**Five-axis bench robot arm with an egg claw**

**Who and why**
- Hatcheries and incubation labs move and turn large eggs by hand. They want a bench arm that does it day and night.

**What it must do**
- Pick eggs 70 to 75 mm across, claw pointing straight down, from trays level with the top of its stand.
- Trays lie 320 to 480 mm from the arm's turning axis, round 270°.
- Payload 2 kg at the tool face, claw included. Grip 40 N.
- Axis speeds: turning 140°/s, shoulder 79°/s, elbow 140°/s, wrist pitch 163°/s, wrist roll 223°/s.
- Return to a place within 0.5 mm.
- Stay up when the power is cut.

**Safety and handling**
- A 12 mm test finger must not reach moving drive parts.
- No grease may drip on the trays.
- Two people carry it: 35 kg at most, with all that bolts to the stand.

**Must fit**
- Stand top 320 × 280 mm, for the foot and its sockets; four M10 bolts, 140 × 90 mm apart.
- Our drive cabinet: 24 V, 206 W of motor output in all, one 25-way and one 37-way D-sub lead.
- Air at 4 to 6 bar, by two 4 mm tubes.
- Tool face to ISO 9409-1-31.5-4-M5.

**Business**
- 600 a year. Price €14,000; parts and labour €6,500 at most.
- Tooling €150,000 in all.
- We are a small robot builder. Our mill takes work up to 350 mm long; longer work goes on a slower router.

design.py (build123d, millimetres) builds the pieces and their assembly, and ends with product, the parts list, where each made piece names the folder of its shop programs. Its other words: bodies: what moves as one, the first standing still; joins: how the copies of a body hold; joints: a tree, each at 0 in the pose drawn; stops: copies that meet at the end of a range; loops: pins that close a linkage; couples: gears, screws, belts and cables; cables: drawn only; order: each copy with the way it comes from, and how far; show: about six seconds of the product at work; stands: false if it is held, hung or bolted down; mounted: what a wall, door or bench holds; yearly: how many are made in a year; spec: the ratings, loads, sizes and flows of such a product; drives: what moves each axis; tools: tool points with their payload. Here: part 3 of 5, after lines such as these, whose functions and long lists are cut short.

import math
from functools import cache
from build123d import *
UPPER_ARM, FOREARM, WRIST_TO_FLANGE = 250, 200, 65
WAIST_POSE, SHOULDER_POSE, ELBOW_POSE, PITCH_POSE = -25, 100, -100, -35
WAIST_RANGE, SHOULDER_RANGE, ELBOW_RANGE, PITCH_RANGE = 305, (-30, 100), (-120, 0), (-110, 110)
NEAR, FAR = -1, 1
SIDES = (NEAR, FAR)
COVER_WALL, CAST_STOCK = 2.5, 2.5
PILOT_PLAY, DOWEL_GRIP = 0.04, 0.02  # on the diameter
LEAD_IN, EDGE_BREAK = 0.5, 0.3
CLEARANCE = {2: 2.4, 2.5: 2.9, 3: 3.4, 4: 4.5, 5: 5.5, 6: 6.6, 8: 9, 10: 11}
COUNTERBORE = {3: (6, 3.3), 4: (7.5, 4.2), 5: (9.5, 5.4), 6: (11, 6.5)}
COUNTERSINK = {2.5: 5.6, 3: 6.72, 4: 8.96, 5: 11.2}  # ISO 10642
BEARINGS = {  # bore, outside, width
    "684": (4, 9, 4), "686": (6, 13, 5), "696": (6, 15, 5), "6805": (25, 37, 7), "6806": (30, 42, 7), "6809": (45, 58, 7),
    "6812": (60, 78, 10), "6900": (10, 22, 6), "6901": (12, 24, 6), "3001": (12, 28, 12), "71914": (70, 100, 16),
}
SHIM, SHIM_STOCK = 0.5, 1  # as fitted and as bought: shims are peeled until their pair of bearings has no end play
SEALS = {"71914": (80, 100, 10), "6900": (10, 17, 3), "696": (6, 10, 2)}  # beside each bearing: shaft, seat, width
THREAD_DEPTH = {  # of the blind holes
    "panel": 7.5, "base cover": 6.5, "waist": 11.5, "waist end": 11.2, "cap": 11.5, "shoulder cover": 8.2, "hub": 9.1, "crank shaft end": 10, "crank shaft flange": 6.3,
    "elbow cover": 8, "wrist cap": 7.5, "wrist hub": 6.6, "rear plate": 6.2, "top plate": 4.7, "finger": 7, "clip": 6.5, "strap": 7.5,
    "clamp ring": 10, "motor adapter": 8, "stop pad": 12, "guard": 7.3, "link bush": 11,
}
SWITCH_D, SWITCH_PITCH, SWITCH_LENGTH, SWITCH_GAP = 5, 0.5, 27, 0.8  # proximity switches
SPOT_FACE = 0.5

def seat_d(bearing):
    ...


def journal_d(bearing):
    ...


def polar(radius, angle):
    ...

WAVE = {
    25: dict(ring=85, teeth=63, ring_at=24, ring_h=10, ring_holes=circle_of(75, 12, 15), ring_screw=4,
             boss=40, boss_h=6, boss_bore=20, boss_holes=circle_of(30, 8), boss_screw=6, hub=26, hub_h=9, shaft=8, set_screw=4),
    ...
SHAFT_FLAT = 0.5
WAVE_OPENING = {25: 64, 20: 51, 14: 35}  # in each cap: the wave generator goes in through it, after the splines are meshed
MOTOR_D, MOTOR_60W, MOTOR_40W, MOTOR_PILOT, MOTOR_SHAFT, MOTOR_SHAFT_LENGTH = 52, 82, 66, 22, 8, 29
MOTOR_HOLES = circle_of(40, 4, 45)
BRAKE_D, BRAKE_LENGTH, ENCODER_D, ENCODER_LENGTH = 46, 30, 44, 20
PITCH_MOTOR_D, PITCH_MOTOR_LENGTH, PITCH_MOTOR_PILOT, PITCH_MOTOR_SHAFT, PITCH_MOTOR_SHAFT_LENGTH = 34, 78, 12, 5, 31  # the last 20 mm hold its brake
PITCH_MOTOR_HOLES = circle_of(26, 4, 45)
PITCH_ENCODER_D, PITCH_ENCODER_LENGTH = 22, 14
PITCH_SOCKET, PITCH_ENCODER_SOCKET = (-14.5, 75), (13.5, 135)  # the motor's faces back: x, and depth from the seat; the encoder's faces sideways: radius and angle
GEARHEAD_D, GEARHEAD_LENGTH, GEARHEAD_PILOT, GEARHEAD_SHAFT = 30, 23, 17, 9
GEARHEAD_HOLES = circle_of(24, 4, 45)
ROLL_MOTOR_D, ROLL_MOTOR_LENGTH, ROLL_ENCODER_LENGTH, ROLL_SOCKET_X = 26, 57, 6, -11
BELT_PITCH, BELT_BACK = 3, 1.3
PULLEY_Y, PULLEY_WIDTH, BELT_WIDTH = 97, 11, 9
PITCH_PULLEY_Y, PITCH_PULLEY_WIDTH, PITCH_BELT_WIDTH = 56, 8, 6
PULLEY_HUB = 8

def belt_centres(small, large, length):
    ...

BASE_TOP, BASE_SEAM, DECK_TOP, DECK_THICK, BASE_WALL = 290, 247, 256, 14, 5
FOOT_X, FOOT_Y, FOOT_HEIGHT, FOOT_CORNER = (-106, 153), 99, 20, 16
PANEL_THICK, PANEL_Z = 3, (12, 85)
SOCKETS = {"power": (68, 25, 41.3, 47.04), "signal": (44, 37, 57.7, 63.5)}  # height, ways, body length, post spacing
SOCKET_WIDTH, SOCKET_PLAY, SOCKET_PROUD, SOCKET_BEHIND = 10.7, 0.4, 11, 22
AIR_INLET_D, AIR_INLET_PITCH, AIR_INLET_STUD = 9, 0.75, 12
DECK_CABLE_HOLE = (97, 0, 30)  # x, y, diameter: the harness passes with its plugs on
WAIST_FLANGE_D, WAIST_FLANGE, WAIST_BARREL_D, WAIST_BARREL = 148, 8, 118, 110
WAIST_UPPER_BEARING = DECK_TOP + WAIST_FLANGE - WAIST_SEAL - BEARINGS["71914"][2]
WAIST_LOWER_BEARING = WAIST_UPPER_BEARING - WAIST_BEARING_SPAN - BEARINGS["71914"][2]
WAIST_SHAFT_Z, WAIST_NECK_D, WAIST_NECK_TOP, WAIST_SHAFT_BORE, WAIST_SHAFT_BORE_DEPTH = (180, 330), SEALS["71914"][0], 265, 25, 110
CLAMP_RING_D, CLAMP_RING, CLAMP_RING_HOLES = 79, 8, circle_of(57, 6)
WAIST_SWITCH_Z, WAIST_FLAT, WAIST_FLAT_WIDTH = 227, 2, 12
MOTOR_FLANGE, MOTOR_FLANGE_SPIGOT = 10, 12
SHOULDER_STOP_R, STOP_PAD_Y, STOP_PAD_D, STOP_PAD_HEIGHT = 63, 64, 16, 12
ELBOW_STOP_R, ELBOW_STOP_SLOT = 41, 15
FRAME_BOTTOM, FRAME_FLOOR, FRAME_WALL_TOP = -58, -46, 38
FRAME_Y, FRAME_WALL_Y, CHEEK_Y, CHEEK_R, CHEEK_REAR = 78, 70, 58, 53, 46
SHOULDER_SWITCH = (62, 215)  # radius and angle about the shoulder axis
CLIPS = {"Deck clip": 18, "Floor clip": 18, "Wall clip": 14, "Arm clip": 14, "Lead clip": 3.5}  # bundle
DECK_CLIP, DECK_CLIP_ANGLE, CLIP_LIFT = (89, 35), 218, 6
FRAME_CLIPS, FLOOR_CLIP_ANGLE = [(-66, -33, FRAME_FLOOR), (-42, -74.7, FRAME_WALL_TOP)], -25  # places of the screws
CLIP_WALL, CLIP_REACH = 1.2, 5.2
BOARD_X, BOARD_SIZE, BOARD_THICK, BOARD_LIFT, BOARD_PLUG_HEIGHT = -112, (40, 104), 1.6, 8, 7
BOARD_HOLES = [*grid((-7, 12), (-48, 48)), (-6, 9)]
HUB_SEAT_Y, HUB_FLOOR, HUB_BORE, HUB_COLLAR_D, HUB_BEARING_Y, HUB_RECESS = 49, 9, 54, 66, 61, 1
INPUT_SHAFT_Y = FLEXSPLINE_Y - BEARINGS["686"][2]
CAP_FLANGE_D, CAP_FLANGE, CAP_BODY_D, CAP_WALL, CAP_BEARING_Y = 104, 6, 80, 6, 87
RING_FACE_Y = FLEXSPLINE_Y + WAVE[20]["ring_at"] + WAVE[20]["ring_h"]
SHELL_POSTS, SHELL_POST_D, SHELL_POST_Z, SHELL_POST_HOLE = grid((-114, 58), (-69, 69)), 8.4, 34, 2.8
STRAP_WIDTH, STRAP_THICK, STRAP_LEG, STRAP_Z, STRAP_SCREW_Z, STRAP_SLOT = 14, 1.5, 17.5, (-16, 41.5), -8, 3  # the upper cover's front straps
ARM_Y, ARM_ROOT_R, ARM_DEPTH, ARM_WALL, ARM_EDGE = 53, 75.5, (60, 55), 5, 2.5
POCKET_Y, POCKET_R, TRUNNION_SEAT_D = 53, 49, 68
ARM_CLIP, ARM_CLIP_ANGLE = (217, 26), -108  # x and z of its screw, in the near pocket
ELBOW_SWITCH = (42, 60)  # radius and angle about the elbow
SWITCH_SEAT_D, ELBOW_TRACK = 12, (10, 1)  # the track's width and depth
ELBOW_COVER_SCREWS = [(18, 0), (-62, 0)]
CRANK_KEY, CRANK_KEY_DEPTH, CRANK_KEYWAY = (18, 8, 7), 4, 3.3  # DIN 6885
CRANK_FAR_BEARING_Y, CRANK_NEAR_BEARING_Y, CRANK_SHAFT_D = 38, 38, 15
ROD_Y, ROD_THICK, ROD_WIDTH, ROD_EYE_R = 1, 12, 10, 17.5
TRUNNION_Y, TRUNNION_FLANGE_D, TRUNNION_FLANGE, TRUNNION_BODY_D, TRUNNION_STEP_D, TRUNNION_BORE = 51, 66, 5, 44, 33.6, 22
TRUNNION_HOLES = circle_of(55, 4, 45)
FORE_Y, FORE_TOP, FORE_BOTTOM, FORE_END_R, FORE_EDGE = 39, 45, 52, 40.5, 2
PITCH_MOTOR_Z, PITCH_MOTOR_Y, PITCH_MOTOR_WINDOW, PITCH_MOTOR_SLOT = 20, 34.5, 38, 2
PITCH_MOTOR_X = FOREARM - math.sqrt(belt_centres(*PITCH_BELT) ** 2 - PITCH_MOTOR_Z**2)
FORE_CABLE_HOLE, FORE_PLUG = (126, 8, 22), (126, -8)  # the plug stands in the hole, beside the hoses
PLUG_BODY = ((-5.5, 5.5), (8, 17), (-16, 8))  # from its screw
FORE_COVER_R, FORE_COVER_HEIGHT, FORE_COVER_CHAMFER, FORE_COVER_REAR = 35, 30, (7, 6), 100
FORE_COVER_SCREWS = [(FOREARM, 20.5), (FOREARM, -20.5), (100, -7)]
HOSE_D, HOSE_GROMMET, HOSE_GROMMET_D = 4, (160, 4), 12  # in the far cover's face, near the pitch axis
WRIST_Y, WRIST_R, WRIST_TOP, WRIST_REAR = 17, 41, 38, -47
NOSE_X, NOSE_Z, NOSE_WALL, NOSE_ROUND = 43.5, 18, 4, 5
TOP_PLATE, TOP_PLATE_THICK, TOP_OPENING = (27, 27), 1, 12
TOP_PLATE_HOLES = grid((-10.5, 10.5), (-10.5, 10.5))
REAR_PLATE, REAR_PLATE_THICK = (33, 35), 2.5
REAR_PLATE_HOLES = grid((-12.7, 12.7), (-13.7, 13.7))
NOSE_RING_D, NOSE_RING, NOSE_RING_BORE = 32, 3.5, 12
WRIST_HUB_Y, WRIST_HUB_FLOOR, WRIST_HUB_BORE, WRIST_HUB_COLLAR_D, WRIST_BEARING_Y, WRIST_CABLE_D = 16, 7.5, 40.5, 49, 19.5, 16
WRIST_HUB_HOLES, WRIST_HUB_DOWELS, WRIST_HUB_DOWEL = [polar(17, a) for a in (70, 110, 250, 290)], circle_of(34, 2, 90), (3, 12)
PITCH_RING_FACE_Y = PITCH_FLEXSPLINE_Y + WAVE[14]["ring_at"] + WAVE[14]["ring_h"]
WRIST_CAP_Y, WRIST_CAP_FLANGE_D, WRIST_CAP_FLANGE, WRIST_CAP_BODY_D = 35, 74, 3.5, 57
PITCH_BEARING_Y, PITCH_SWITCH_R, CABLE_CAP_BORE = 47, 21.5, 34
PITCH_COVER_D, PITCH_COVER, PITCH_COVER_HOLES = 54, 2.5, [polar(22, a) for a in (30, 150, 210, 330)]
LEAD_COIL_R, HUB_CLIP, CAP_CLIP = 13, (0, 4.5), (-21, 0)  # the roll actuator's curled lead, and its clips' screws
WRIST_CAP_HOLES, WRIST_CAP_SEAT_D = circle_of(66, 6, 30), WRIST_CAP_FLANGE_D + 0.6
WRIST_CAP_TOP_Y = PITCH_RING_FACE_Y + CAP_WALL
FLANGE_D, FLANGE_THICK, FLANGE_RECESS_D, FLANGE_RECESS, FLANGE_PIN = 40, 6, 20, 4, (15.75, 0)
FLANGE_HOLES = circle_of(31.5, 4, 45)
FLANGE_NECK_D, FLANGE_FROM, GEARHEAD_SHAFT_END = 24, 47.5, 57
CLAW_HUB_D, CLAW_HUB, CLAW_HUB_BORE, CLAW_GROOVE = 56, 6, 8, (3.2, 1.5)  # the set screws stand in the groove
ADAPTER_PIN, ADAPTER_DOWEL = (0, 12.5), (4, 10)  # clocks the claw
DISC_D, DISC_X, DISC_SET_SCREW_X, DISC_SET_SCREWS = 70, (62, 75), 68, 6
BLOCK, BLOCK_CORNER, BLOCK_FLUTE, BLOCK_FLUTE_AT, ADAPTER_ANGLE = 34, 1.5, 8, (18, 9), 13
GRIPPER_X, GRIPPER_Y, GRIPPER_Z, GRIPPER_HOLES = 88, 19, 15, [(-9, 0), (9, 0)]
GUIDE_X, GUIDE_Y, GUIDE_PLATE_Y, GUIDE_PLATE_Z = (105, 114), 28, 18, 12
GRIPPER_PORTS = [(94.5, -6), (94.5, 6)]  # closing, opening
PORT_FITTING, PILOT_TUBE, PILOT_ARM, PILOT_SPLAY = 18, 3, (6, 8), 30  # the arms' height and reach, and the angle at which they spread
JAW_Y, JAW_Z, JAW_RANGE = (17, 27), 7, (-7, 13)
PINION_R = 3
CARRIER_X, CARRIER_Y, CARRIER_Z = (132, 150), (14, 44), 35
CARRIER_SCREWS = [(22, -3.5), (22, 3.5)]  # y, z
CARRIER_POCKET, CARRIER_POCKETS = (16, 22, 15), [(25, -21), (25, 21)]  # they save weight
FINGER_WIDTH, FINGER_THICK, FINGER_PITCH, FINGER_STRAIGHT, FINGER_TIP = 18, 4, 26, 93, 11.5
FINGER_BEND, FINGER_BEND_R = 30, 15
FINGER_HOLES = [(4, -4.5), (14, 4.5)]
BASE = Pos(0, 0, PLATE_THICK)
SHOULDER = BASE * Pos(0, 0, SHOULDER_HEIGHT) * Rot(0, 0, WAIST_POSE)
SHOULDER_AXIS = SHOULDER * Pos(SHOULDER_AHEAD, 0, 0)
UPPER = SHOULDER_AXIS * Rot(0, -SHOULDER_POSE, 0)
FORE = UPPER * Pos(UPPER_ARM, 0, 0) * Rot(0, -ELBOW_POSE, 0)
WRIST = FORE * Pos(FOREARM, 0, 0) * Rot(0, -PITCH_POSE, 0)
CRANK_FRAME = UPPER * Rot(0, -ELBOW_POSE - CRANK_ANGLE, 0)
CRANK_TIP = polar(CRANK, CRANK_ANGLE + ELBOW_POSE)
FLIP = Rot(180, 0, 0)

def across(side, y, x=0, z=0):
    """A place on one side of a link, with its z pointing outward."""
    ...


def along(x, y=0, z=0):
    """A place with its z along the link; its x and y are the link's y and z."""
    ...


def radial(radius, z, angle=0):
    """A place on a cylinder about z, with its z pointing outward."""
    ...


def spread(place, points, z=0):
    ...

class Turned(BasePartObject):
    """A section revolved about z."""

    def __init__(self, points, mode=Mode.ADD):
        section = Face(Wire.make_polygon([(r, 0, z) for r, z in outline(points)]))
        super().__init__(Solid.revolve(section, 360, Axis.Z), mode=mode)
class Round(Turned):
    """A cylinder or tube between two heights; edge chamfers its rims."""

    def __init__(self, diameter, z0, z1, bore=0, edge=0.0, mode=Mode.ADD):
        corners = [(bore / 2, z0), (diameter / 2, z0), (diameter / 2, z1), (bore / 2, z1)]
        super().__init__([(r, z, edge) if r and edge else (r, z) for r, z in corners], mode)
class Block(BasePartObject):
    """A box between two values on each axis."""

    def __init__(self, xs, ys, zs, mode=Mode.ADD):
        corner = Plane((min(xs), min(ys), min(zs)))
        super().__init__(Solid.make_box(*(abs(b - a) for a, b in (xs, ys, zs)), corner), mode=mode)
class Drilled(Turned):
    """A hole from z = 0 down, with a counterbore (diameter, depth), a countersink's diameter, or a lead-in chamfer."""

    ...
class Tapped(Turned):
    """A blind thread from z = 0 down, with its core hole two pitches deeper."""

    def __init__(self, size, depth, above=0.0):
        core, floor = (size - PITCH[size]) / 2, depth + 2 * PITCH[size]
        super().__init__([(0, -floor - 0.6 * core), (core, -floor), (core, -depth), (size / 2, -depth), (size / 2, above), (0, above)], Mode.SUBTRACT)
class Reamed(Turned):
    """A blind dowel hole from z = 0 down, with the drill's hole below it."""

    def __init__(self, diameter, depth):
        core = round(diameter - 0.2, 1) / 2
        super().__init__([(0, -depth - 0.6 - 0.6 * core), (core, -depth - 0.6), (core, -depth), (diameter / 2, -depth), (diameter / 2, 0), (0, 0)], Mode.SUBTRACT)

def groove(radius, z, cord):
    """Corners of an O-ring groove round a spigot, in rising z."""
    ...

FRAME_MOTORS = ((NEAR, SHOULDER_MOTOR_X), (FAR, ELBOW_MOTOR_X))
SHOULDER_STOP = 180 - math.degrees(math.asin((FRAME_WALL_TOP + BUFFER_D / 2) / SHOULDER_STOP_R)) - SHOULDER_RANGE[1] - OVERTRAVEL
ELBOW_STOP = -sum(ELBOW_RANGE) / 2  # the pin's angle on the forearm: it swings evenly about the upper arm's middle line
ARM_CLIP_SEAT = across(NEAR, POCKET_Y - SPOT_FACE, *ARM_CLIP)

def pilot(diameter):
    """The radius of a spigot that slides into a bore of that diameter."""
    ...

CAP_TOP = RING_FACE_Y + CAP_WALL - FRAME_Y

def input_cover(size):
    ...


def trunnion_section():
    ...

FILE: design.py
def make_trunnion():
    with BuildPart() as part:
        Turned(trunnion_section())
        with Locations((0, 0, TRUNNION_FLANGE)):
            with Locations(*TRUNNION_HOLES):
                Drilled(CLEARANCE[4], TRUNNION_FLANGE)
            with Locations(ELBOW_COVER_SCREWS[0]):
                Tapped(3, THREAD_DEPTH["elbow cover"])
    return part.part


# ---------------------------------------------------------------- wrist


def wrist_outline():
    with BuildSketch() as sketch:
        Circle(WRIST_R)
        with Locations((WRIST_REAR, 0)):  # the nose, and the tail round the roll motor
            Rectangle(NOSE_X - WRIST_REAR, 2 * NOSE_Z, align=(Align.MIN, Align.CENTER))
        fillet([v for v in sketch.vertices() if abs(abs(v.Y) - NOSE_Z) < 0.01 and abs(v.X) < WRIST_R], NOSE_ROUND + 0.5)
        split(bisect_by=Plane.XZ.offset(-WRIST_TOP))
    return sketch.sketch


def make_wrist_housing():
    with BuildPart() as part:
        extrude(Plane.XZ * wrist_outline(), amount=WRIST_Y, both=True)
        with Locations(along(NOSE_X)):
            Drilled(GEARHEAD_PILOT, NOSE_WALL)
            with Locations(*GEARHEAD_HOLES):
                Drilled(CLEARANCE[3], NOSE_WALL)
        with Locations(along(WRIST_REAR) * FLIP):
            Drilled(GEARHEAD_D, NOSE_X - NOSE_WALL - WRIST_REAR)
            with Locations(*REAR_PLATE_HOLES):
                Tapped(2.5, THREAD_DEPTH["rear plate"])
        with Locations((0, 0, WRIST_TOP)):
            Drilled(TOP_OPENING, WRIST_TOP - GEARHEAD_D / 2 + 3)
            with Locations(*TOP_PLATE_HOLES):
                Tapped(2, THREAD_DEPTH["top plate"])
        for side in SIDES:
            with Locations(across(side, WRIST_Y)):
                Drilled(BEARINGS["6809"][0], WRIST_Y - WRIST_HUB_Y)
            with Locations(*spread(across(side, WRIST_HUB_Y), WRIST_HUB_HOLES)):
                Tapped(3, THREAD_DEPTH["wrist hub"])
        with Locations(*spread(across(NEAR, WRIST_HUB_Y), WRIST_HUB_DOWELS)):
            Reamed(WRIST_HUB_DOWEL[0], WRIST_HUB_DOWEL[1] / 2 - 0.5)
        with Locations(across(FAR, WRIST_HUB_Y, ROLL_SOCKET_X)):
            Drilled(WRIST_CABLE_D, WRIST_HUB_Y / 2)
    return part.part


def make_top_plate():
    with BuildPart() as part:
        with BuildSketch():
            RectangleRounded(*TOP_PLATE, 1)
            with Locations(*TOP_PLATE_HOLES):
                Circle(CLEARANCE[2] / 2, mode=Mode.SUBTRACT)
        extrude(amount=TOP_PLATE_THICK)
    return part.part


def rear_plate_outline():
    with BuildSketch() as sketch:
        RectangleRounded(*REAR_PLATE, 2)
    return sketch.sketch


def make_rear_plate():
    with BuildPart() as part:
        extrude(rear_plate_outline(), amount=REAR_PLATE_THICK)
        with Locations(*spread(Pos(), REAR_PLATE_HOLES, REAR_PLATE_THICK)):
            Drilled(CLEARANCE[2.5], REAR_PLATE_THICK, countersink=COUNTERSINK[2.5])
    return part.part


WRIST_HUB_END = WRIST_BEARING_Y + BEARINGS["6809"][2] + 2 - WRIST_HUB_Y


def wrist_hub_section(centre):
    spigot, journal, collar, inside = pilot(BEARINGS["6809"][0]), journal_d("6809") / 2, WRIST_HUB_COLLAR_D / 2, WRIST_HUB_BORE / 2
    collar_z = (WRIST_Y + 0.5 - WRIST_HUB_Y, WRIST_BEARING_Y - WRIST_HUB_Y)
    return [
        (spigot, 0, 0.3), (spigot, collar_z[0]), (collar, collar_z[0]), (collar, collar_z[1]), (journal, collar_z[1]),
        (journal, WRIST_HUB_END, 0.5), (inside, WRIST_HUB_END, 0.3), (inside, WRIST_HUB_FLOOR), *centre,
    ]


def pitch_hub_section():
    face, boss, seat, (_, outside, width) = WRIST_HUB_FLOOR - HUB_RECESS, WAVE[14]["boss"] / 2, seat_d("684") / 2, BEARINGS["684"]
    return wrist_hub_section([(boss, WRIST_HUB_FLOOR, 0.3), (boss, face), (seat, face, 0.3), (seat, face - width), (outside / 2 - 1, face - width), (outside / 2 - 1, 0)])


def cable_hub_section():
    return wrist_hub_section([(0, WRIST_HUB_FLOOR), (0, 0)])


def wrist_hub(section):
    with BuildPart() as part:
        Turned(section)
        with Locations(*spread(Pos(), WRIST_HUB_HOLES, WRIST_HUB_FLOOR)):
            Drilled(CLEARANCE[3], WRIST_HUB_FLOOR, counterbore=COUNTERBORE[3])
    return part.part


def make_pitch_hub():
    with BuildPart() as part:
        add(wrist_hub(pitch_hub_section()))
        with Locations(*spread(Pos(), WAVE[14]["boss_holes"], WRIST_HUB_FLOOR - HUB_RECESS)):
            Drilled(4, WRIST_HUB_FLOOR - HUB_RECESS)
        with Locations(*spread(Pos(), WRIST_HUB_DOWELS, WRIST_HUB_FLOOR)):
            Drilled(WRIST_HUB_DOWEL[0] - DOWEL_GRIP, WRIST_HUB_FLOOR)
    return part.part


HUB_NOTCH, HUB_NOTCH_ANGLE = (8, 1.5), PITCH_RANGE[1]  # width, depth; the wrist homes upward, away from the upper arm


def make_cable_hub():
    with BuildPart() as part:
        add(wrist_hub(cable_hub_section()))
        with Locations((ROLL_SOCKET_X, 0, WRIST_HUB_FLOOR)):  # over the roll actuator's socket
            Drilled(WRIST_CABLE_D, WRIST_HUB_FLOOR)
        with Locations((*HUB_CLIP, WRIST_HUB_FLOOR)):
            Drilled(3, WRIST_HUB_FLOOR)
        with Locations(Rot(0, 0, HUB_NOTCH_ANGLE)):  # the pitch switch sees this notch
            Block((0, WRIST_HUB_COLLAR_D), (-HUB_NOTCH[0] / 2, HUB_NOTCH[0] / 2), (WRIST_HUB_END - HUB_NOTCH[1], WRIST_HUB_END), Mode.SUBTRACT)
    return part.part


WRIST_CAP_SPIGOT = WRIST_CAP_Y - WRIST_BEARING_Y - BEARINGS["6809"][2] - SHIM
WRIST_CAP_TOP, WRIST_CAP_FACE = WRIST_CAP_TOP_Y - WRIST_CAP_Y, PITCH_RING_FACE_Y - WRIST_CAP_Y


def wrist_cap_section(centre):
    spigot, ring = pilot(BEARINGS["6809"][1]), WAVE[14]["ring"] / 2
    return [
        (ring, -WRIST_CAP_SPIGOT, 0.5), (spigot, -WRIST_CAP_SPIGOT, 0.8), *groove(spigot, -4, 1.5), (spigot, 0), (WRIST_CAP_FLANGE_D / 2, 0), (WRIST_CAP_FLANGE_D / 2, WRIST_CAP_FLANGE, 0.3),
        (WRIST_CAP_BODY_D / 2, WRIST_CAP_FLANGE), (WRIST_CAP_BODY_D / 2, WRIST_CAP_TOP, 0.8), *centre, (ring, WRIST_CAP_FACE),
    ]

def pitch_cap_section():
    return wrist_cap_section([(WAVE_OPENING[14] / 2, WRIST_CAP_TOP, 0.5), (WAVE_OPENING[14] / 2, WRIST_CAP_FACE)])


def cable_cap_section():
    return wrist_cap_section([(CABLE_CAP_BORE / 2, WRIST_CAP_TOP, 1), (CABLE_CAP_BORE / 2, WRIST_CAP_FACE, 1)])


CAP_COVER_HOLES = [(x - FOREARM, y) for x, y in FORE_COVER_SCREWS[:2]]


def wrist_cap(section, threads):
    with BuildPart() as part:
        Turned(section)
        with Locations(*spread(Pos(), WRIST_CAP_HOLES, WRIST_CAP_FLANGE)):
            Drilled(CLEARANCE[3], WRIST_CAP_FLANGE, countersink=COUNTERSINK[3])
        with Locations(*spread(Pos(), CAP_COVER_HOLES + threads, WRIST_CAP_TOP)):
            Drilled(3, CAP_WALL)
    return part.part


def make_pitch_cap():
    with BuildPart() as part:
        add(wrist_cap(pitch_cap_section(), PITCH_COVER_HOLES))
        with Locations(*spread(Pos(), WAVE[14]["ring_holes"], WRIST_CAP_TOP)):
            Drilled(CLEARANCE[3], CAP_WALL, counterbore=COUNTERBORE[3])
    return part.part


def make_pitch_input_cover():
    with BuildPart() as part:
        add(input_cover(14))
        with Locations(*spread(Pos(), CAP_COVER_HOLES, PITCH_COVER)):
            Drilled(CLEARANCE[3], PITCH_COVER)
    return part.part


def make_cable_cap():
    with BuildPart() as part:
        add(wrist_cap(cable_cap_section(), [CAP_CLIP]))
        with Locations((PITCH_SWITCH_R, 0, WRIST_CAP_TOP)):
            Drilled(SWITCH_D, CAP_WALL)
    return part.part


def nose_ring_section():
    return [(NOSE_RING_BORE / 2, 0), (NOSE_RING_D / 2, 0), (NOSE_RING_D / 2, NOSE_RING, 0.3), (NOSE_RING_BORE / 2, NOSE_RING, 0.3)]


def make_nose_ring():
    with BuildPart() as part:
        Turned(nose_ring_section())
        with Locations(*spread(Pos(), GEARHEAD_HOLES, NOSE_RING)):
            Drilled(CLEARANCE[3], NOSE_RING, countersink=COUNTERSINK[3])
    return part.part


FLANGE_FACE, FLANGE_SET_SCREW = WRIST_TO_FLANGE - FLANGE_FROM, 5
FLANGE_SET_SCREW_HOLE = radial(FLANGE_NECK_D / 2, FLANGE_SET_SCREW, -90)


def tool_flange_section():
    back, floor, seat, hole = FLANGE_FACE - FLANGE_THICK, FLANGE_FACE - FLANGE_RECESS, GEARHEAD_SHAFT_END - FLANGE_FROM, CLEARANCE[4] / 2
    return [
        (GEARHEAD_SHAFT / 2, 0, 0.4), (FLANGE_NECK_D / 2, 0, 0.5), (FLANGE_NECK_D / 2, back), (FLANGE_D / 2, back, 0.3), (FLANGE_D / 2, FLANGE_FACE, 0.3),
        (FLANGE_RECESS_D / 2, FLANGE_FACE, 0.5), (FLANGE_RECESS_D / 2, floor), (hole, floor, COUNTERSINK[4] / 2 - hole), (hole, seat), (GEARHEAD_SHAFT / 2, seat),
    ]


def make_tool_flange():
    with BuildPart() as part:
        Turned(tool_flange_section())
        with Locations(*spread(Pos(), [*FLANGE_HOLES, FLANGE_PIN], FLANGE_FACE)):  # four M5 and the 5 H7 pin hole
            Drilled(5, FLANGE_THICK)
        with Locations(FLANGE_SET_SCREW_HOLE):
            Drilled(5, FLANGE_NECK_D / 2 - 2)
    return part.part


# ---------------------------------------------------------------- claw


def claw_hub_section():
    spigot, rim, (width, depth) = pilot(FLANGE_RECESS_D), pilot(CLAW_HUB_D - 0.06), CLAW_GROOVE
    low, high = (DISC_SET_SCREW_X - WRIST_TO_FLANGE + side * width / 2 for side in SIDES)
    return [
        (CLAW_HUB_BORE / 2, -3), (spigot, -3, 0.5), (spigot, 0), (rim, 0, 0.3), (rim, low), (rim - depth, low), (rim - depth, high), (rim, high),
        (rim, CLAW_HUB, 0.5), (CLAW_HUB_BORE / 2, CLAW_HUB),
    ]


def make_claw_hub():
    with BuildPart() as part:
        Turned(claw_hub_section())
        with Locations((0, 0, CLAW_HUB)):
            with Locations(*FLANGE_HOLES):
                Drilled(CLEARANCE[5], CLAW_HUB, countersink=COUNTERSINK[5])
            with Locations(FLANGE_PIN):
                Drilled(5 - DOWEL_GRIP, CLAW_HUB)
            with Locations(ADAPTER_PIN):
                Drilled(ADAPTER_DOWEL[0] - DOWEL_GRIP, CLAW_HUB)
    return part.part


DISC_THICK, DISC_RECESS, ADAPTER_HEIGHT = DISC_X[1] - DISC_X[0], WRIST_TO_FLANGE + CLAW_HUB - DISC_X[0], GRIPPER_X - DISC_X[0]
BLOCK_TURN = Rot(0, 0, ADAPTER_ANGLE + 45)
FLUTES = [(BLOCK_TURN * Rot(0, 0, 90 * k) * Pos(BLOCK_FLUTE_AT[0], side * BLOCK_FLUTE_AT[1])).position for k in range(4) for side in SIDES]
DISC_SET_ANGLES = [ADAPTER_ANGLE + 360 * k / DISC_SET_SCREWS for k in range(DISC_SET_SCREWS)]
DISC_SET_HOLES = [radial(DISC_D / 2, DISC_SET_SCREW_X - DISC_X[0], angle) for angle in DISC_SET_ANGLES]


def adapter_section():
    return [(0, DISC_RECESS), (CLAW_HUB_D / 2, DISC_RECESS), (CLAW_HUB_D / 2, 0, 0.5), (DISC_D / 2, 0, 1), (DISC_D / 2, DISC_THICK, 1), (0, DISC_THICK)]


def block_outline():
    with BuildSketch() as sketch:
        with Locations(BLOCK_TURN):
            RectangleRounded(BLOCK, BLOCK, BLOCK_CORNER)
    return sketch.sketch


def make_adapter():
    with BuildPart() as part:
        Turned(adapter_section())
        extrude(Pos(0, 0, DISC_THICK) * block_outline(), amount=ADAPTER_HEIGHT - DISC_THICK)
        with Locations(*FLUTES):
            Round(BLOCK_FLUTE, DISC_THICK, ADAPTER_HEIGHT, mode=Mode.SUBTRACT)
        with Locations(*spread(Pos(0, 0, DISC_RECESS) * FLIP, GRIPPER_HOLES)):
            Drilled(CLEARANCE[4], ADAPTER_HEIGHT - DISC_RECESS, counterbore=COUNTERBORE[4])
        with Locations(Pos(*ADAPTER_PIN, DISC_RECESS) * FLIP):
            Reamed(ADAPTER_DOWEL[0], ADAPTER_DOWEL[1] / 2 + 0.5)
        with Locations(*DISC_SET_HOLES):
            Drilled(3, (DISC_D - CLAW_HUB_D) / 2 + 1)
    return part.part


CARRIER_THICK, JAW_SEAT, JAW_SEAT_Z = CARRIER_X[1] - CARRIER_X[0], 1, JAW_Z + 0.05
FINGER_PLACES = [Location(Plane(origin=(CARRIER_Y[1] + FINGER_THICK, k * FINGER_PITCH, 0), x_dir=(0, 0, 1), z_dir=(-1, 0, 0))) for k in (-1, 0, 1)]


def make_carrier():
    with BuildPart() as part:
        Block(CARRIER_Y, (-CARRIER_Z, CARRIER_Z), (0, CARRIER_THICK))
        Block(CARRIER_Y, (-JAW_SEAT_Z, JAW_SEAT_Z), (0, JAW_SEAT), Mode.SUBTRACT)
        with BuildSketch():
            with Locations(*CARRIER_POCKETS):
                RectangleRounded(*CARRIER_POCKET[:2], 4)
        extrude(amount=CARRIER_POCKET[2], mode=Mode.SUBTRACT)
        with Locations(*spread(Pos(), CARRIER_SCREWS, CARRIER_THICK)):
            Drilled(CLEARANCE[3], CARRIER_THICK, counterbore=COUNTERBORE[3])
        with Locations(*[place * Pos(x, y, FINGER_THICK) * FLIP for place in FINGER_PLACES for x, y in FINGER_HOLES]):
            Tapped(3, THREAD_DEPTH["finger"])
    return part.part


def make_finger():
    with BuildPart() as part:
        with BuildSketch(Plane.XZ):
            with BuildLine():
                centre = (FINGER_STRAIGHT, FINGER_THICK + FINGER_BEND_R)
                sides = []
                for z in (0, FINGER_THICK):
                    bend = CenterArc(centre, centre[1] - z, -90, FINGER_BEND)
                    sides.append((Line((0, z), bend @ 0), PolarLine(bend @ 1, FINGER_TIP, FINGER_BEND)))
                Line(sides[0][0] @ 0, sides[1][0] @ 0)
                Line(sides[0][1] @ 1, sides[1][1] @ 1)
            make_face()
        extrude(amount=FINGER_WIDTH / 2, both=True)
        with Locations(*spread(Pos(), FINGER_HOLES, FINGER_THICK)):
            Drilled(CLEARANCE[3], FINGER_THICK)
    return part.part


def make_junction_board():
    with BuildPart() as part:
        with BuildSketch():
            Rectangle(*BOARD_SIZE)
            with Locations(*BOARD_HOLES):
                Circle(1.6, mode=Mode.SUBTRACT)
        extrude(amount=BOARD_THICK)
    return part.part


# ---------------------------------------------------------------- bought parts, modelled simply

HEADS = {  # diameter and height by standard and size
    "ISO4762": {2.5: (4.5, 2.5), 3: (5.5, 3), 4: (7, 4), 5: (8.5, 5), 6: (10, 6)},
    "ISO7380": {3: (5.7, 1.65), 4: (7.6, 2.2), 5: (9.5, 2.75), 6: (10.5, 3.3)},
    "ISO7045": {2: (4, 1.6), 3: (5.6, 2.4), 4: (8, 3.1)},
    "TAPPING": {4.2: (8, 3.5)},
}


@cache
def screw(name):
    """A standard screw by its name, such as "ISO4762 M4x12"; it bears on z = 0."""
    standard, size = name.split()
    d, length = (float(n) for n in size.lstrip("M").split("x"))
    r, top = d / 2, 0
    with BuildPart() as part:
        if standard == "ISO10642":
            Turned([(0, -length), (r, -length, 0.1 * d), (r, r - COUNTERSINK[d] / 2), (COUNTERSINK[d] / 2, 0), (0, 0)])
        else:
            Turned([(0, -length), (r, -length, 0.12 * d), (r, 0), (0, 0)])
        if standard == "ISO4017":
            with BuildSketch():
                RegularPolygon(13 / 2, 6, major_radius=False)
            extrude(amount=5.3)
            return part.part
        if standard in HEADS:
            head, top = HEADS[standard][d]
            Round(head, 0, top)
            fillet(part.edges().group_by(Axis.Z)[-1], top * (0.1 if standard == "ISO4762" else 0.7))
        with BuildSketch(Plane.XY.offset(top)):
            if standard in ("ISO7045", "TAPPING"):
                Rectangle(d, d / 4)
                Rectangle(d / 4, d)
            else:
                RegularPolygon(d * {"ISO4762": 0.4, "ISO4026": 0.25}.get(standard, 0.32), 6, major_radius=False)
        extrude(amount=-0.4 * d, mode=Mode.SUBTRACT)
    return part.part


def tube(diameter, bore, height, edge=0.0):
    with BuildPart() as part:
        Round(diameter, 0, height, bore, edge)
    return part.part


def nut(size, flats, height):
    with BuildPart() as part:
        with BuildSketch():
            RegularPolygon(flats / 2, 6, major_radius=False)
            Circle(size / 2, mode=Mode.SUBTRACT)
        extrude(amount=height)
    return part.part


SHIMS = {  # bore, outside
    "Waist shim": (44.2, 51), "Shoulder shim": (72.5, 77.8), "Input shim": (6.1, 8), "Crank shim": (12.2, 15), "Elbow shim": (30.2, 33.6),
    "Wrist shim": (54, 57.8), "Pitch input shim": (4.1, 5.4),
}


def shim(name):
    return tube(*SHIMS[name][::-1], SHIM)


def dowel(diameter, length):
    """A dowel at the middle of its m6 tolerance."""
    r = (diameter + 0.01) / 2
    with BuildPart() as part:
        Turned([(0, 0), (r, 0, diameter / 10), (r, length, diameter / 10), (0, length)])
    return part.part


def raceway(name, gap=0.0):
    """The inner ring's outside, in rising z, with the groove in which the balls hold it."""
    bore, outside, width = BEARINGS[name]
    land, depth = (bore + 0.32 * (outside - bore)) / 2 + gap, 0.06 * (outside - bore)
    return [(land, 0.3), (land, 0.3 * width + gap), (land - depth, 0.35 * width + gap), (land - depth, 0.65 * width - gap), (land, 0.7 * width - gap), (land, width - 0.3)]


@cache
def inner_ring(name):
    (bore, _, width), race = BEARINGS[name], raceway(name)
    with BuildPart() as part:
        Turned([(bore / 2, 0, EDGE_BREAK), (race[0][0] - EDGE_BREAK, 0), *race, (race[0][0] - EDGE_BREAK, width), (bore / 2, width, EDGE_BREAK)])
    return part.part


@cache
def outer_ring(name):
    """The outer ring, with the balls and shields."""
    bore, outside, width = BEARINGS[name]
    rim = (outside - 0.32 * (outside - bore)) / 2
    with BuildPart() as part:
        Turned([(rim, 0), (outside / 2, 0, EDGE_BREAK), (outside / 2, width, EDGE_BREAK), (rim, width), (rim, width - 0.3), *raceway(name, 0.03)[::-1], (rim, 0.3)])
    return part.part


def o_ring(bore, cord):
    with BuildPart() as part:
        Torus((bore + cord) / 2, cord / 2)
    return part.part


def lip_seal(bearing):
    """As moulded: its rim is oversize, and its lip undersize."""
    shaft, seat, width = SEALS[bearing]
    outside, lip, wall = seat / 2 + 0.1, shaft / 2 - min(0.3, width / 15), width / 5
    with BuildPart() as part:
        Turned([
            (outside - wall, 0), (outside, 0), (outside, width), (lip + wall, width), (lip, 2 * wall), (lip, 1.5 * wall), (lip + wall, 1.5 * wall),
            (lip + 1.75 * wall, width - wall), (outside - wall, width - wall)])
    return part.part


def buffer(pin, diameter, length):
    return tube(diameter, pin - 0.2, length, LEAD_IN)


def make_stop_pad():
    with BuildPart() as part:
        Round(STOP_PAD_D, 0, STOP_PAD_HEIGHT, edge=EDGE_BREAK)
        with Locations((0, 0, STOP_PAD_HEIGHT)):
            Drilled(CLEARANCE[6], STOP_PAD_HEIGHT, counterbore=COUNTERBORE[6])
    return part.part


@cache
def flexspline(size):
    wave = WAVE[size]
    cup, end = wave["teeth"] / 2 - 0.2, wave["ring_at"] + wave["ring_h"]
    with BuildPart() as part:
        Round(wave["boss"], 0, wave["boss_h"], wave["boss_bore"], EDGE_BREAK)
        Turned([(wave["boss"] / 2, 2), (cup, 2), (cup, end), (cup - 0.6, end), (cup - 0.6, 2.6), (wave["boss"] / 2, 2.6)])
        with Locations(*spread(Pos(), wave["boss_holes"], wave["boss_h"])):
            Drilled(CLEARANCE[wave["boss_screw"]], wave["boss_h"])
    return part.part


@cache
def circular_spline(size):
    """The rigid ring; z = 0 is the face that bears on its cap."""
    wave = WAVE[size]
    with BuildPart() as part:
        Round(wave["ring"], -wave["ring_h"], 0, wave["teeth"], EDGE_BREAK)
        with Locations(*wave["ring_holes"]):
            Drilled(wave["ring_screw"], wave["ring_h"])
    return part.part


def wave_hub_middle(size):
    return -WAVE[size]["ring_h"] - WAVE[size]["hub_h"] / 2


@cache
def wave_generator(size):
    wave = WAVE[size]
    with BuildPart() as part:
        Round(wave["teeth"] - 1.8, -wave["ring_h"], 0, wave["hub"] - 1)
        Round(wave["hub"], -wave["ring_h"] - wave["hub_h"], 0, wave["shaft"], EDGE_BREAK)
        with Locations(radial(wave["hub"] / 2, wave_hub_middle(size))):
            Drilled(wave["set_screw"], wave["hub"] / 2)
    return part.part


def motor_case(diameter, length, pilot_d, shaft, holes, screw_size, socket_from=2):
    """A motor's housing with its magnets; z = 0 is its mounting face, and its socket is at the brush end."""
    r, brush_end = diameter / 2, diameter / 2 - 4
    with BuildPart() as part:
        Turned([(shaft / 2 + 0.05, -length), (brush_end, -length, 1), (brush_end, 14 - length), (r, 14 - length, 1), (r, 0, 1), (pilot_d / 2, 0), (pilot_d / 2, 2), (shaft / 2 + 0.05, 2)])
        Round(0.6 * diameter + 1, 6 - length, -10, mode=Mode.SUBTRACT)
        Block((-brush_end + 1, -r), (-4, 4), (socket_from - length, 12 - length))
        with Locations(*holes):
            Drilled(screw_size, 7)
    return part.part


def rotor(diameter, length, shaft, shaft_length, tail):
    with BuildPart() as part:
        Round(shaft, -length - tail, shaft_length)
        Round(0.6 * diameter, 20 - length, -11)
        Round(0.3 * diameter, 7 - length, 20 - length)
        Block((shaft / 2 - SHAFT_FLAT, shaft), (-shaft, shaft), (8, shaft_length), Mode.SUBTRACT)
    return part.part


def servo_case(length):
    return motor_case(MOTOR_D, length, MOTOR_PILOT, MOTOR_SHAFT, MOTOR_HOLES, 4)


def servo_rotor(length, brake=BRAKE_LENGTH):
    return rotor(MOTOR_D, length, MOTOR_SHAFT, MOTOR_SHAFT_LENGTH, brake + ENCODER_LENGTH / 2)


def rear_unit(diameter, length, shaft, closed):
    """A brake or an encoder on a motor's rear shaft, with its socket."""
    with BuildPart() as part:
        Turned([(0, -length), (diameter / 2, -length, 1), (diameter / 2, 0, 1), (0, 0)])
        Round(shaft + 0.5, 2 - length if closed else -length, 0, mode=Mode.SUBTRACT)
        Block((1 - diameter / 2, -diameter / 2 - 2.5), (-4, 4), (2 - length, 10 - length))
    return part.part


def make_pitch_motor():
    """Its rear holds a spring brake, and its socket faces back, out of the forearm's window."""
    return motor_case(PITCH_MOTOR_D, PITCH_MOTOR_LENGTH, PITCH_MOTOR_PILOT, PITCH_MOTOR_SHAFT, PITCH_MOTOR_HOLES, 3, PITCH_MOTOR_LENGTH - PITCH_SOCKET[1])


def make_pitch_encoder():
    with BuildPart() as part:
        Round(PITCH_ENCODER_D, -PITCH_ENCODER_LENGTH, 0, edge=1)
        Round(PITCH_MOTOR_SHAFT + 0.5, 2 - PITCH_ENCODER_LENGTH, 0, mode=Mode.SUBTRACT)
        with Locations(radial(PITCH_ENCODER_D / 2, -PITCH_ENCODER_LENGTH / 2, PITCH_ENCODER_SOCKET[1])):
            Box(5, 8, 2 * PITCH_ENCODER_SOCKET[0] - PITCH_ENCODER_D)
    return part.part


def make_gearhead():
    with BuildPart() as part:
        Round(GEARHEAD_D - 0.6, -GEARHEAD_LENGTH, 0, 3.1)
        Round(GEARHEAD_PILOT - 0.02, 0, 2)
        Round(24.6, 2 - GEARHEAD_LENGTH, -10, mode=Mode.SUBTRACT)
        Round(GEARHEAD_SHAFT + 0.06, -10, 2, mode=Mode.SUBTRACT)
        with Locations(*GEARHEAD_HOLES):
            Drilled(3, 7)
    return part.part


def make_roll_output():
    end = GEARHEAD_SHAFT_END - NOSE_X + NOSE_WALL
    with BuildPart() as part:
        Turned([(0, -12), (11.4, -12), (11.4, 2.3 - GEARHEAD_LENGTH), (12, 2.3 - GEARHEAD_LENGTH), (12, -10.1), (GEARHEAD_SHAFT / 2, -10.1), (GEARHEAD_SHAFT / 2, end), (0, end)])
        Block((-5, 5), (SHAFT_FLAT - GEARHEAD_SHAFT / 2, -5), (9, end), Mode.SUBTRACT)
        with Locations((0, 0, end)):
            Drilled(4, 8)
    return part.part


def make_roll_motor():
    with BuildPart() as part:
        Round(ROLL_MOTOR_D, -GEARHEAD_LENGTH - ROLL_MOTOR_LENGTH, -GEARHEAD_LENGTH, 3.1)
        Round(17, 4 - GEARHEAD_LENGTH - ROLL_MOTOR_LENGTH, -4 - GEARHEAD_LENGTH, mode=Mode.SUBTRACT)
        with Locations((0, 0, NOSE_WALL - NOSE_X + ROLL_SOCKET_X)):
            Block((ROLL_MOTOR_D / 2 - 1, ROLL_MOTOR_D / 2 + 1.5), (-3, 3), (-5, 5))
    return part.part


def make_roll_rotor():
    rear = -GEARHEAD_LENGTH - ROLL_MOTOR_LENGTH
    with BuildPart() as part:
        Round(3, rear - 4, -16)
        Round(16, rear + 5, -5 - GEARHEAD_LENGTH)
        Round(22.6, 2.5 - GEARHEAD_LENGTH, -16)
    return part.part


def make_roll_encoder():
    rear = -GEARHEAD_LENGTH - ROLL_MOTOR_LENGTH
    with BuildPart() as part:
        Round(ROLL_MOTOR_D, rear - ROLL_ENCODER_LENGTH, rear)
        Round(3.5, rear - 5, rear, mode=Mode.SUBTRACT)
    return part.part


def pulley_radius(teeth):
    return teeth * BELT_PITCH / math.pi / 2 - 0.38


@cache
def pulley(teeth, bore, width, set_screw, hub=0):
    """A toothed pulley; one with a hub has flanges too, and its set screw in the hub."""
    r = pulley_radius(teeth)
    with BuildPart() as part:
        with BuildSketch():
            Circle(r)
            with PolarLocations(r - 0.3, teeth, start_angle=180 / teeth):
                Circle(0.9, mode=Mode.SUBTRACT)
        extrude(amount=width)
        if hub:
            Round(2 * r + 4, 0, 0.7)
            Round(2 * r + 4, width - 0.7, width)
            Round(hub, -PULLEY_HUB, 0)
        Round(bore, -PULLEY_HUB, width, mode=Mode.SUBTRACT)
        with Locations(radial(hub / 2, -PULLEY_HUB / 2) if hub else radial(r, width / 2)):
            Drilled(set_screw, hub / 2 or r)
    return part.part


def belt(small, large, length, width):
    """A toothed belt from the large pulley at the origin to the small one on -x; it lies on the pulleys' tips, without its teeth"""
    centres, radii = belt_centres(small, large, length), (pulley_radius(large), pulley_radius(small))
    angle = 180 - math.degrees(math.acos((radii[0] - radii[1]) / centres))
    with BuildPart() as part:
        with BuildSketch():
            for grow, mode in ((BELT_BACK, Mode.ADD), (0, Mode.SUBTRACT)):
                with BuildLine():
                    big = CenterArc((0, 0), radii[0] + grow, -angle, 2 * angle)
                    little = CenterArc((-centres, 0), radii[1] + grow, angle, 360 - 2 * angle)
                    Line(big @ 1, little @ 0)
                    Line(little @ 1, big @ 0)
                make_face(mode=mode)
        extrude(amount=width)
    return part.part


def make_key():
    with BuildPart() as part:
        with BuildSketch():
            SlotOverall(*CRANK_KEY[:2])
        extrude(amount=CRANK_KEY[2])
    return part.part


def hex_fitting(flats, height, stud, stud_length, bore=0):
    """A hexagon on z = 0 with a threaded stud below: a jack post or an air fitting."""
    with BuildPart() as part:
        with BuildSketch():
            RegularPolygon(flats / 2, 6, major_radius=False)
        extrude(amount=height)
        Round(stud, -stud_length, 0)
        if bore:
            Round(2.5, -stud_length, height, mode=Mode.SUBTRACT)
        Round(bore + 0.2 if bore else 2.5, height / 3, height, mode=Mode.SUBTRACT)
    return part.part


def make_air_inlet():
    with BuildPart() as part:
        add(hex_fitting(11, 6, AIR_INLET_D, AIR_INLET_STUD, HOSE_D))
        Round(HOSE_D + 0.2, -AIR_INLET_STUD, -3, mode=Mode.SUBTRACT)
    return part.part


def port_fitting(flats):
    """A fitting for one of the gripper's ports, with an arm along y for the pilot tube"""
    height, reach = PILOT_ARM
    with BuildPart() as part:
        add(hex_fitting(flats, PORT_FITTING, 5, 4, HOSE_D))
        with Locations(Pos(0, 0, height) * Rot(-90, 0, 0)):
            Round(6, 3, reach)
            Round(PILOT_TUBE + 0.2, reach - 2, reach, mode=Mode.SUBTRACT)
    return part.part


def make_switch():
    with BuildPart() as part:
        Round(SWITCH_D, 0, SWITCH_LENGTH, edge=EDGE_BREAK)
    return part.part


def socket(kind):
    _, ways, length, spacing = SOCKETS[kind]
    with BuildPart() as part:
        with BuildSketch():
            RectangleRounded(spacing + 6, 12.5, 1)
            with Locations((-spacing / 2, 0), (spacing / 2, 0)):
                Circle(1.6, mode=Mode.SUBTRACT)
        extrude(amount=1)
        with BuildSketch(Plane.XY.offset(-SOCKET_BEHIND)):
            RectangleRounded(length, SOCKET_WIDTH, 3.2)
        extrude(amount=SOCKET_BEHIND + SOCKET_PROUD - 6)
        with BuildSketch(Plane.XY.offset(SOCKET_PROUD - 6)) as shell:
            Trapezoid(length - 2, 7.9, 80, rotation=180)
            fillet(shell.vertices(), 2)
        extrude(amount=6)
        with Locations(*[((k - (ways - 1) / 2) * 1.385, 1.42 * (-1) ** k, SOCKET_PROUD) for k in range(ways)]):
            Drilled(1.2, 4)
    return part.part


CABLE_BUSHES = {  # hole, and grip from the flange to the barb
    "Deck bush": (DECK_CABLE_HOLE[2], DECK_THICK), "Elbow bush": (TRUNNION_BORE, TRUNNION_Y + TRUNNION_FLANGE - FORE_Y + BEARINGS["6806"][2] - 1),
}


def make_cable_bush(name):
    r, grip = pilot(CABLE_BUSHES[name][0] - 0.06), CABLE_BUSHES[name][1]
    with BuildPart() as part:
        Turned([(r - 1.2, -grip - 1.6), (r - 0.5, -grip - 1.6), (r + 0.4, -grip - 0.4), (r, -grip), (r, 0), (r + 2.8, 0), (r + 2.8, 1.2), (r - 1.2, 1.2, 1)])
        with PolarLocations(r, 4):
            Block((-2, 1), (-0.5, 0.5), (-grip - 1.6, -grip / 3), Mode.SUBTRACT)
    return part.part


def make_hose_grommet():
    with BuildPart() as part:
        Round(HOSE_GROMMET_D + 0.2, -COVER_WALL, 0)
        for z in (0, -COVER_WALL - 1.5):
            Round(HOSE_GROMMET_D + 3, z, z + 1.5, edge=LEAD_IN)
        with Locations(*[(side * (HOSE_D + 1) / 2, 0, 1.5) for side in SIDES]):
            Drilled(HOSE_D, COVER_WALL + 3)
    return part.part


def make_clip(name):
    """A P-clip: its ear lies on z = 0, and its loop runs along y."""
    bundle = CLIPS[name]
    loop, ear = bundle / 2 + CLIP_WALL, 2 * CLIP_WALL
    with BuildPart() as part:
        with BuildSketch(Plane.XZ):
            Polygon((-3.5, 0), (bundle / 2 + CLIP_REACH, 0), (bundle / 2 + CLIP_REACH, ear), (-3.5, ear), align=None)
            with Locations((bundle / 2 + CLIP_REACH, loop)):
                Circle(loop)
                Circle(bundle / 2, mode=Mode.SUBTRACT)
        extrude(amount=5, both=True)
        Round(CLEARANCE[3], 0, ear, mode=Mode.SUBTRACT)
    return part.part


def make_plug():
    with BuildPart() as part:
        Block(*PLUG_BODY)
        Block((-4, 4), (-4, PLUG_BODY[1][0]), (0, 2))
        Round(CLEARANCE[3], 0, 2, mode=Mode.SUBTRACT)
    return part.part


GUIDE = [x - GRIPPER_X for x in GUIDE_X]
GUIDE_SCREWS = [Pos(side * GUIDE_Y, y, GUIDE[0] + 3.5) * Rot(0, side * 90, 0) for side in SIDES for y in (-10, 10)]


def make_gripper():
    """The gripper's body, with z along the tool and x along the jaws' stroke."""
    with BuildPart() as part:
        Block((-GRIPPER_Y, GRIPPER_Y), (-GRIPPER_Z, GRIPPER_Z), (0, GUIDE[0]))
        Block((-GUIDE_Y, GUIDE_Y), (-GRIPPER_Z, GRIPPER_Z), GUIDE)
        for side in SIDES:
            Block((-GUIDE_PLATE_Y, GUIDE_PLATE_Y), (side * (JAW_Z + 0.05), side * GUIDE_PLATE_Z), (GUIDE[1], CARRIER_X[0] - GRIPPER_X - 1))
        with Locations(*GUIDE_SCREWS):
            Drilled(2.5, 7.5)
        Block((-GUIDE_Y + 0.95, GUIDE_Y - 0.95), (-JAW_Z - 0.05, JAW_Z + 0.05), (GUIDE[1] - 5.05, GUIDE[1]), Mode.SUBTRACT)
        Round(3.05, GUIDE[1] - 10.05, GUIDE[1], mode=Mode.SUBTRACT)
        Block((-3.5, 3.5), (-GUIDE_PLATE_Z, GUIDE_PLATE_Z), (GUIDE[1], GUIDE[1] + 2))
        with Locations(*spread(FLIP, GRIPPER_HOLES)):
            Drilled(4, 9)
        with Locations(*[Pos(y, -GRIPPER_Z, x - GRIPPER_X) * Rot(90, 0, 0) for x, y in GRIPPER_PORTS]):
            Drilled(5, 5)
        with Locations(*[Pos(x, GRIPPER_Z, z) * Rot(-90, 0, 0) for x, z in ((-15, 10), (-9, 10), (15, 10), (9, 8), (9, 3), (6, 14))]):
            Drilled(2, 2)
    return part.part


def make_pinion():
    with BuildPart() as part:
        Round(2 * PINION_R - 0.1, -5, -0.05)
        Round(3, -10, -5)
    return part.part


def make_jaw():
    end = CARRIER_X[0] + JAW_SEAT - GRIPPER_X
    with BuildPart() as part:
        Block(JAW_Y, (-JAW_Z, JAW_Z), (GUIDE[1] + 0.05, end))
        rack = (JAW_RANGE[1] - JAW_Y[1], JAW_Y[1] + JAW_RANGE[0])  # its ends stop in the guide
        Block(rack, (PINION_R, JAW_Z), (GUIDE[1] - 5, GUIDE[1] - 0.05))
        Block((JAW_Y[0], rack[1]), (PINION_R, JAW_Z), (GUIDE[1] - 1, GUIDE[1] + 1))
        with Locations(*spread(Pos(), CARRIER_SCREWS, end)):
            Drilled(3, 8)
        for diameter, rise in ((5, 5), (1.5, 11)):
            with Locations(*[Pos(JAW_Y[1], y, GUIDE[1] + rise) * Rot(0, 90, 0) for y in (-3.5, 3.5)]):
                Drilled(diameter, 2)
    return part.part


# ---------------------------------------------------------------- where the units sit

DECK = BASE * Pos(0, 0, DECK_TOP)
WAIST_TURN = Rot(0, 0, WAIST_POSE)
WAIST_SHAFT = BASE * Pos(0, 0, WAIST_SHAFT_Z[0])
WAIST_END = DECK * Pos(0, 0, -WAIST_BARREL)
WAIST_DRIVE = WAIST_END * FLIP
WAIST_MOTOR = WAIST_END * Pos(0, 0, -MOTOR_FLANGE)
RING = BASE * WAIST_TURN * Pos(0, 0, WAIST_SHAFT_Z[1])
PANEL = BASE * along(FOOT_X[1] + PANEL_THICK)
BOARD = SHOULDER * Pos(BOARD_X, 0, FRAME_FLOOR - SPOT_FACE + BOARD_LIFT)
MOTORS = [SHOULDER * across(side, FRAME_Y, x) for side, x in FRAME_MOTORS]
DRIVEN = ((NEAR, UPPER), (FAR, CRANK_FRAME))
ROD = UPPER * across(FAR, ROD_Y, *CRANK_TIP)
PITCH_MOTOR = FORE * across(NEAR, PITCH_MOTOR_Y, PITCH_MOTOR_X, PITCH_MOTOR_Z)
PITCH_BELT_ANGLE = math.degrees(math.atan2(PITCH_MOTOR_Z, FOREARM - PITCH_MOTOR_X))
PLUG = FORE * across(FAR, FORE_Y, *FORE_PLUG) * Rot(0, 0, 180)
GEARHEAD = WRIST * along(NOSE_X - NOSE_WALL)
ADAPTER = WRIST * along(DISC_X[0])
GRIPPER = WRIST * along(GRIPPER_X)
CARRIERS = [WRIST * along(CARRIER_X[0]) * Rot(0, 0, turn) for turn in (180, 0)]
PORTS = [GRIPPER * Pos(y, -GRIPPER_Z, x - GRIPPER_X) * Rot(90, 0, 0) for x, y in GRIPPER_PORTS]
PILOTS = [port * Rot(0, 0, -side * PILOT_SPLAY) for port, side in zip(PORTS, SIDES)]


def on_shoulder(side, y):
    return SHOULDER_AXIS * across(side, y)


def on_elbow(side, y):
    return UPPER * across(side, y, UPPER_ARM)


def on_pitch(side, y):
    return FORE * across(side, y, FOREARM)


def set_screw_on(place, flat, z, length, angle=0):
    """A set screw whose tip bears on a flat."""
    return place * radial(flat + length, z, angle)


SWITCHES = [
    BASE * radial(BEARINGS["71914"][0] / 2 + SWITCH_GAP, WAIST_SWITCH_Z),
    on_shoulder(NEAR, ARM_Y + HEADS["ISO7380"][4][1] + SWITCH_GAP) * Pos(polar(*SHOULDER_SWITCH)),
    on_elbow(NEAR, FORE_Y - ELBOW_TRACK[1] + HEADS["ISO7380"][3][1] + SWITCH_GAP) * Pos(polar(*ELBOW_SWITCH)),
    on_pitch(FAR, WRIST_HUB_Y + WRIST_HUB_END + SWITCH_GAP) * Pos(PITCH_SWITCH_R, 0),
]
SWITCH_NUTS = [
    BASE * radial(pilot(WAIST_BARREL_D - 0.06), WAIST_SWITCH_Z), on_shoulder(NEAR, FRAME_Y) * Pos(polar(*SHOULDER_SWITCH)),
    on_elbow(NEAR, POCKET_Y - SPOT_FACE) * Pos(polar(*ELBOW_SWITCH)), on_pitch(FAR, WRIST_CAP_TOP_Y) * Pos(PITCH_SWITCH_R, 0),
]

CLIP_PLACES = {
    "deck": DECK * Pos(*DECK_CLIP, CLIP_LIFT) * Rot(0, 0, DECK_CLIP_ANGLE),
    "floor": SHOULDER * Pos(FRAME_CLIPS[0]) * Rot(0, 0, FLOOR_CLIP_ANGLE),
    "wall": SHOULDER * Pos(FRAME_CLIPS[1]) * Pos(0, 0, 2 * CLIP_WALL) * Rot(0, 0, 90) * FLIP,
    "arm": UPPER * ARM_CLIP_SEAT * Pos(0, 0, CLIP_LIFT) * Rot(0, 0, ARM_CLIP_ANGLE),
    "cap": on_pitch(FAR, WRIST_CAP_TOP_Y) * Pos(CAP_CLIP),
    "hub": WRIST * across(FAR, WRIST_HUB_Y + WRIST_HUB_FLOOR) * Pos(HUB_CLIP) * Rot(0, 0, 90),
}
CLIP_EARS = {name: place * (FLIP if name == "wall" else Pos(0, 0, 2 * CLIP_WALL)) for name, place in CLIP_PLACES.items()}
STOPS = [UPPER * across(FAR, ARM_Y, *polar(SHOULDER_STOP_R, SHOULDER_STOP)), FORE * across(FAR, FORE_Y, *polar(ELBOW_STOP_R, ELBOW_STOP))]
STRAPS = [SHOULDER * Location(Plane(origin=(SHELL_POSTS[2][0], side * (FRAME_Y + STRAP_THICK), STRAP_Z[0]), x_dir=(0, 0, 1), z_dir=(0, -side, 0))) for side in SIDES]
CASES = {  # each motor's case is turned so that its sockets face their leads
    "waist": WAIST_MOTOR * Rot(0, 0, 180), "shoulder": MOTORS[0] * Rot(0, 0, -90), "elbow": MOTORS[1] * Rot(0, 0, 90), "pitch": PITCH_MOTOR * Rot(0, 0, 180),
}
# Screws in the joints and all set screws are set with locking compound, which also seals those that reach a grease space.
SCREWS = {
    "Foot bolt": "ISO4017 M8x35", "Panel screw": "ISO7045 M4x8", "Earth screw": "ISO7045 M4x8", "Handle screw": "ISO4762 M4x10", "Base cover screw": "ISO7045 M3x8",
    "Waist flexspline screw": "ISO4762 M6x16", "Waist spline screw": "ISO4762 M4x12", "Motor flange screw": "ISO4762 M4x20", "Motor screw": "ISO4762 M4x10",
    "Waist set screw": "ISO4026 M4x8", "Waist screw": "ISO7380 M6x20", "Ring screw": "ISO4762 M6x20", "Frame screw": "ISO4762 M6x20", "Board screw": "ISO7045 M3x16",
    "Hub screw": "ISO4762 M4x12", "Flexspline screw": "ISO4762 M5x10", "Spline screw": "ISO4762 M3x10", "Cap screw": "ISO4762 M5x16", "Motor plate screw": "ISO4762 M4x12",
    "Wave set screw": "ISO4026 M4x6", "Pulley set screw": "ISO4026 M4x12", "Motor set screw": "ISO4026 M4x5", "Shoulder dog": "ISO7380 M4x5", "Elbow dog": "ISO7380 M3x6",
    "Upper cover screw": "TAPPING 4.2x22", "Post screw": "TAPPING 4.2x13", "Strap screw": "ISO7380 M4x8", "Clip screw": "ISO7045 M3x8", "Crank pin screw": "ISO4762 M6x30",
    "Lower cover screw": "ISO4762 M4x10", "Crank clamp screw": "ISO4762 M6x25", "Link screw": "ISO4762 M6x35", "Crank shaft screw": "ISO7380 M5x10",
    "Trunnion screw": "ISO4762 M4x12", "Elbow cover screw": "ISO7045 M3x30", "Wrist hub screw": "ISO4762 M3x10", "Pitch flexspline screw": "ISO4762 M4x8",
    "Pitch spline screw": "ISO4762 M3x8", "Wrist cap screw": "ISO10642 M3x10", "Pitch set screw": "ISO4026 M3x4", "Pitch pulley set screw": "ISO4026 M3x8",
    "Pitch motor screw": "ISO4762 M3x10", "Plug screw": "ISO4762 M3x8", "Short cover screw": "ISO7045 M3x22", "Long cover screw": "ISO7045 M3x35",
    "Top plate screw": "ISO7045 M2x5", "Rear plate screw": "ISO10642 M2.5x8", "Nose screw": "ISO10642 M3x12", "Flange screw": "ISO10642 M4x10", "Flange set screw": "ISO4026 M5x6",
    "Claw hub screw": "ISO10642 M5x12", "Adapter set screw": "ISO4026 M3x8", "Gripper screw": "ISO4762 M4x20", "Carrier screw": "ISO4762 M3x20", "Finger screw": "ISO7380 M3x10",
    "Clamp ring screw": "ISO4762 M5x16", "Motor adapter screw": "ISO4762 M4x12", "Deck clip screw": "ISO7045 M3x14", "Stop pad screw": "ISO4762 M6x16",
    "Input cover screw": "ISO10642 M3x10", "Pitch cover screw": "ISO10642 M3x8", "Guard screw": "ISO7045 M3x8", "Guide screw": "ISO4762 M2.5x6",
    "Arm clip screw": "ISO7045 M3x14",
}


def screws(name, *places):
    """Copies of one screw, at single places or lists of them."""
    return copies(screw(SCREWS[name]), *places)


def copies(piece, *places):
    return [place * piece for entry in places for place in (entry if isinstance(entry, list) else [entry])]


if __name__ == "__main__":
    waist_bearings = [BASE * Pos(0, 0, z) for z in (WAIST_UPPER_BEARING, WAIST_LOWER_BEARING)]
    main_bearings = [on_shoulder(side, HUB_BEARING_Y) for side in SIDES]
    small_bearings = [on_shoulder(side, INPUT_SHAFT_Y) for side in SIDES]
    cap_bearings, rod_bearings = [on_shoulder(side, CAP_BEARING_Y) for side in SIDES], [ROD, ROD * Pos(UPPER_ARM, 0, 0)]
    elbow_bearings = [on_elbow(side, FORE_Y - BEARINGS["6806"][2]) for side in SIDES]
    wrist_bearings = [on_pitch(side, WRIST_BEARING_Y) for side in SIDES]
    ring_faces = [on_shoulder(side, RING_FACE_Y) for side in SIDES]
    input_pulleys = [on_shoulder(side, PULLEY_Y) for side in SIDES]
    motor_pulleys = [place * Pos(0, 0, PULLEY_Y - FRAME_Y) for place in MOTORS]
    pitch_motor_pulley = PITCH_MOTOR * Pos(0, 0, PITCH_PULLEY_Y - PITCH_MOTOR_Y)
    motor_ends = [CASES["shoulder"] * Pos(0, 0, -MOTOR_60W), CASES["elbow"] * Pos(0, 0, -MOTOR_40W)]
    fore_cover_faces = [FORE * across(side, FORE_Y + FORE_COVER_HEIGHT, x, z) for x, z in FORE_COVER_SCREWS for side in SIDES]
    crank_end = CRANK_FRAME * across(NEAR, CRANK_NEAR_BEARING_Y + BEARINGS["6901"][2])
    cap_tops, pitch_cap_top = [on_shoulder(side, FRAME_Y + CAP_TOP) for side in SIDES], on_pitch(NEAR, WRIST_CAP_TOP_Y)
    clamp_ring = WAIST_TURN * waist_bearings[1] * Pos(0, 0, -CLAMP_RING)
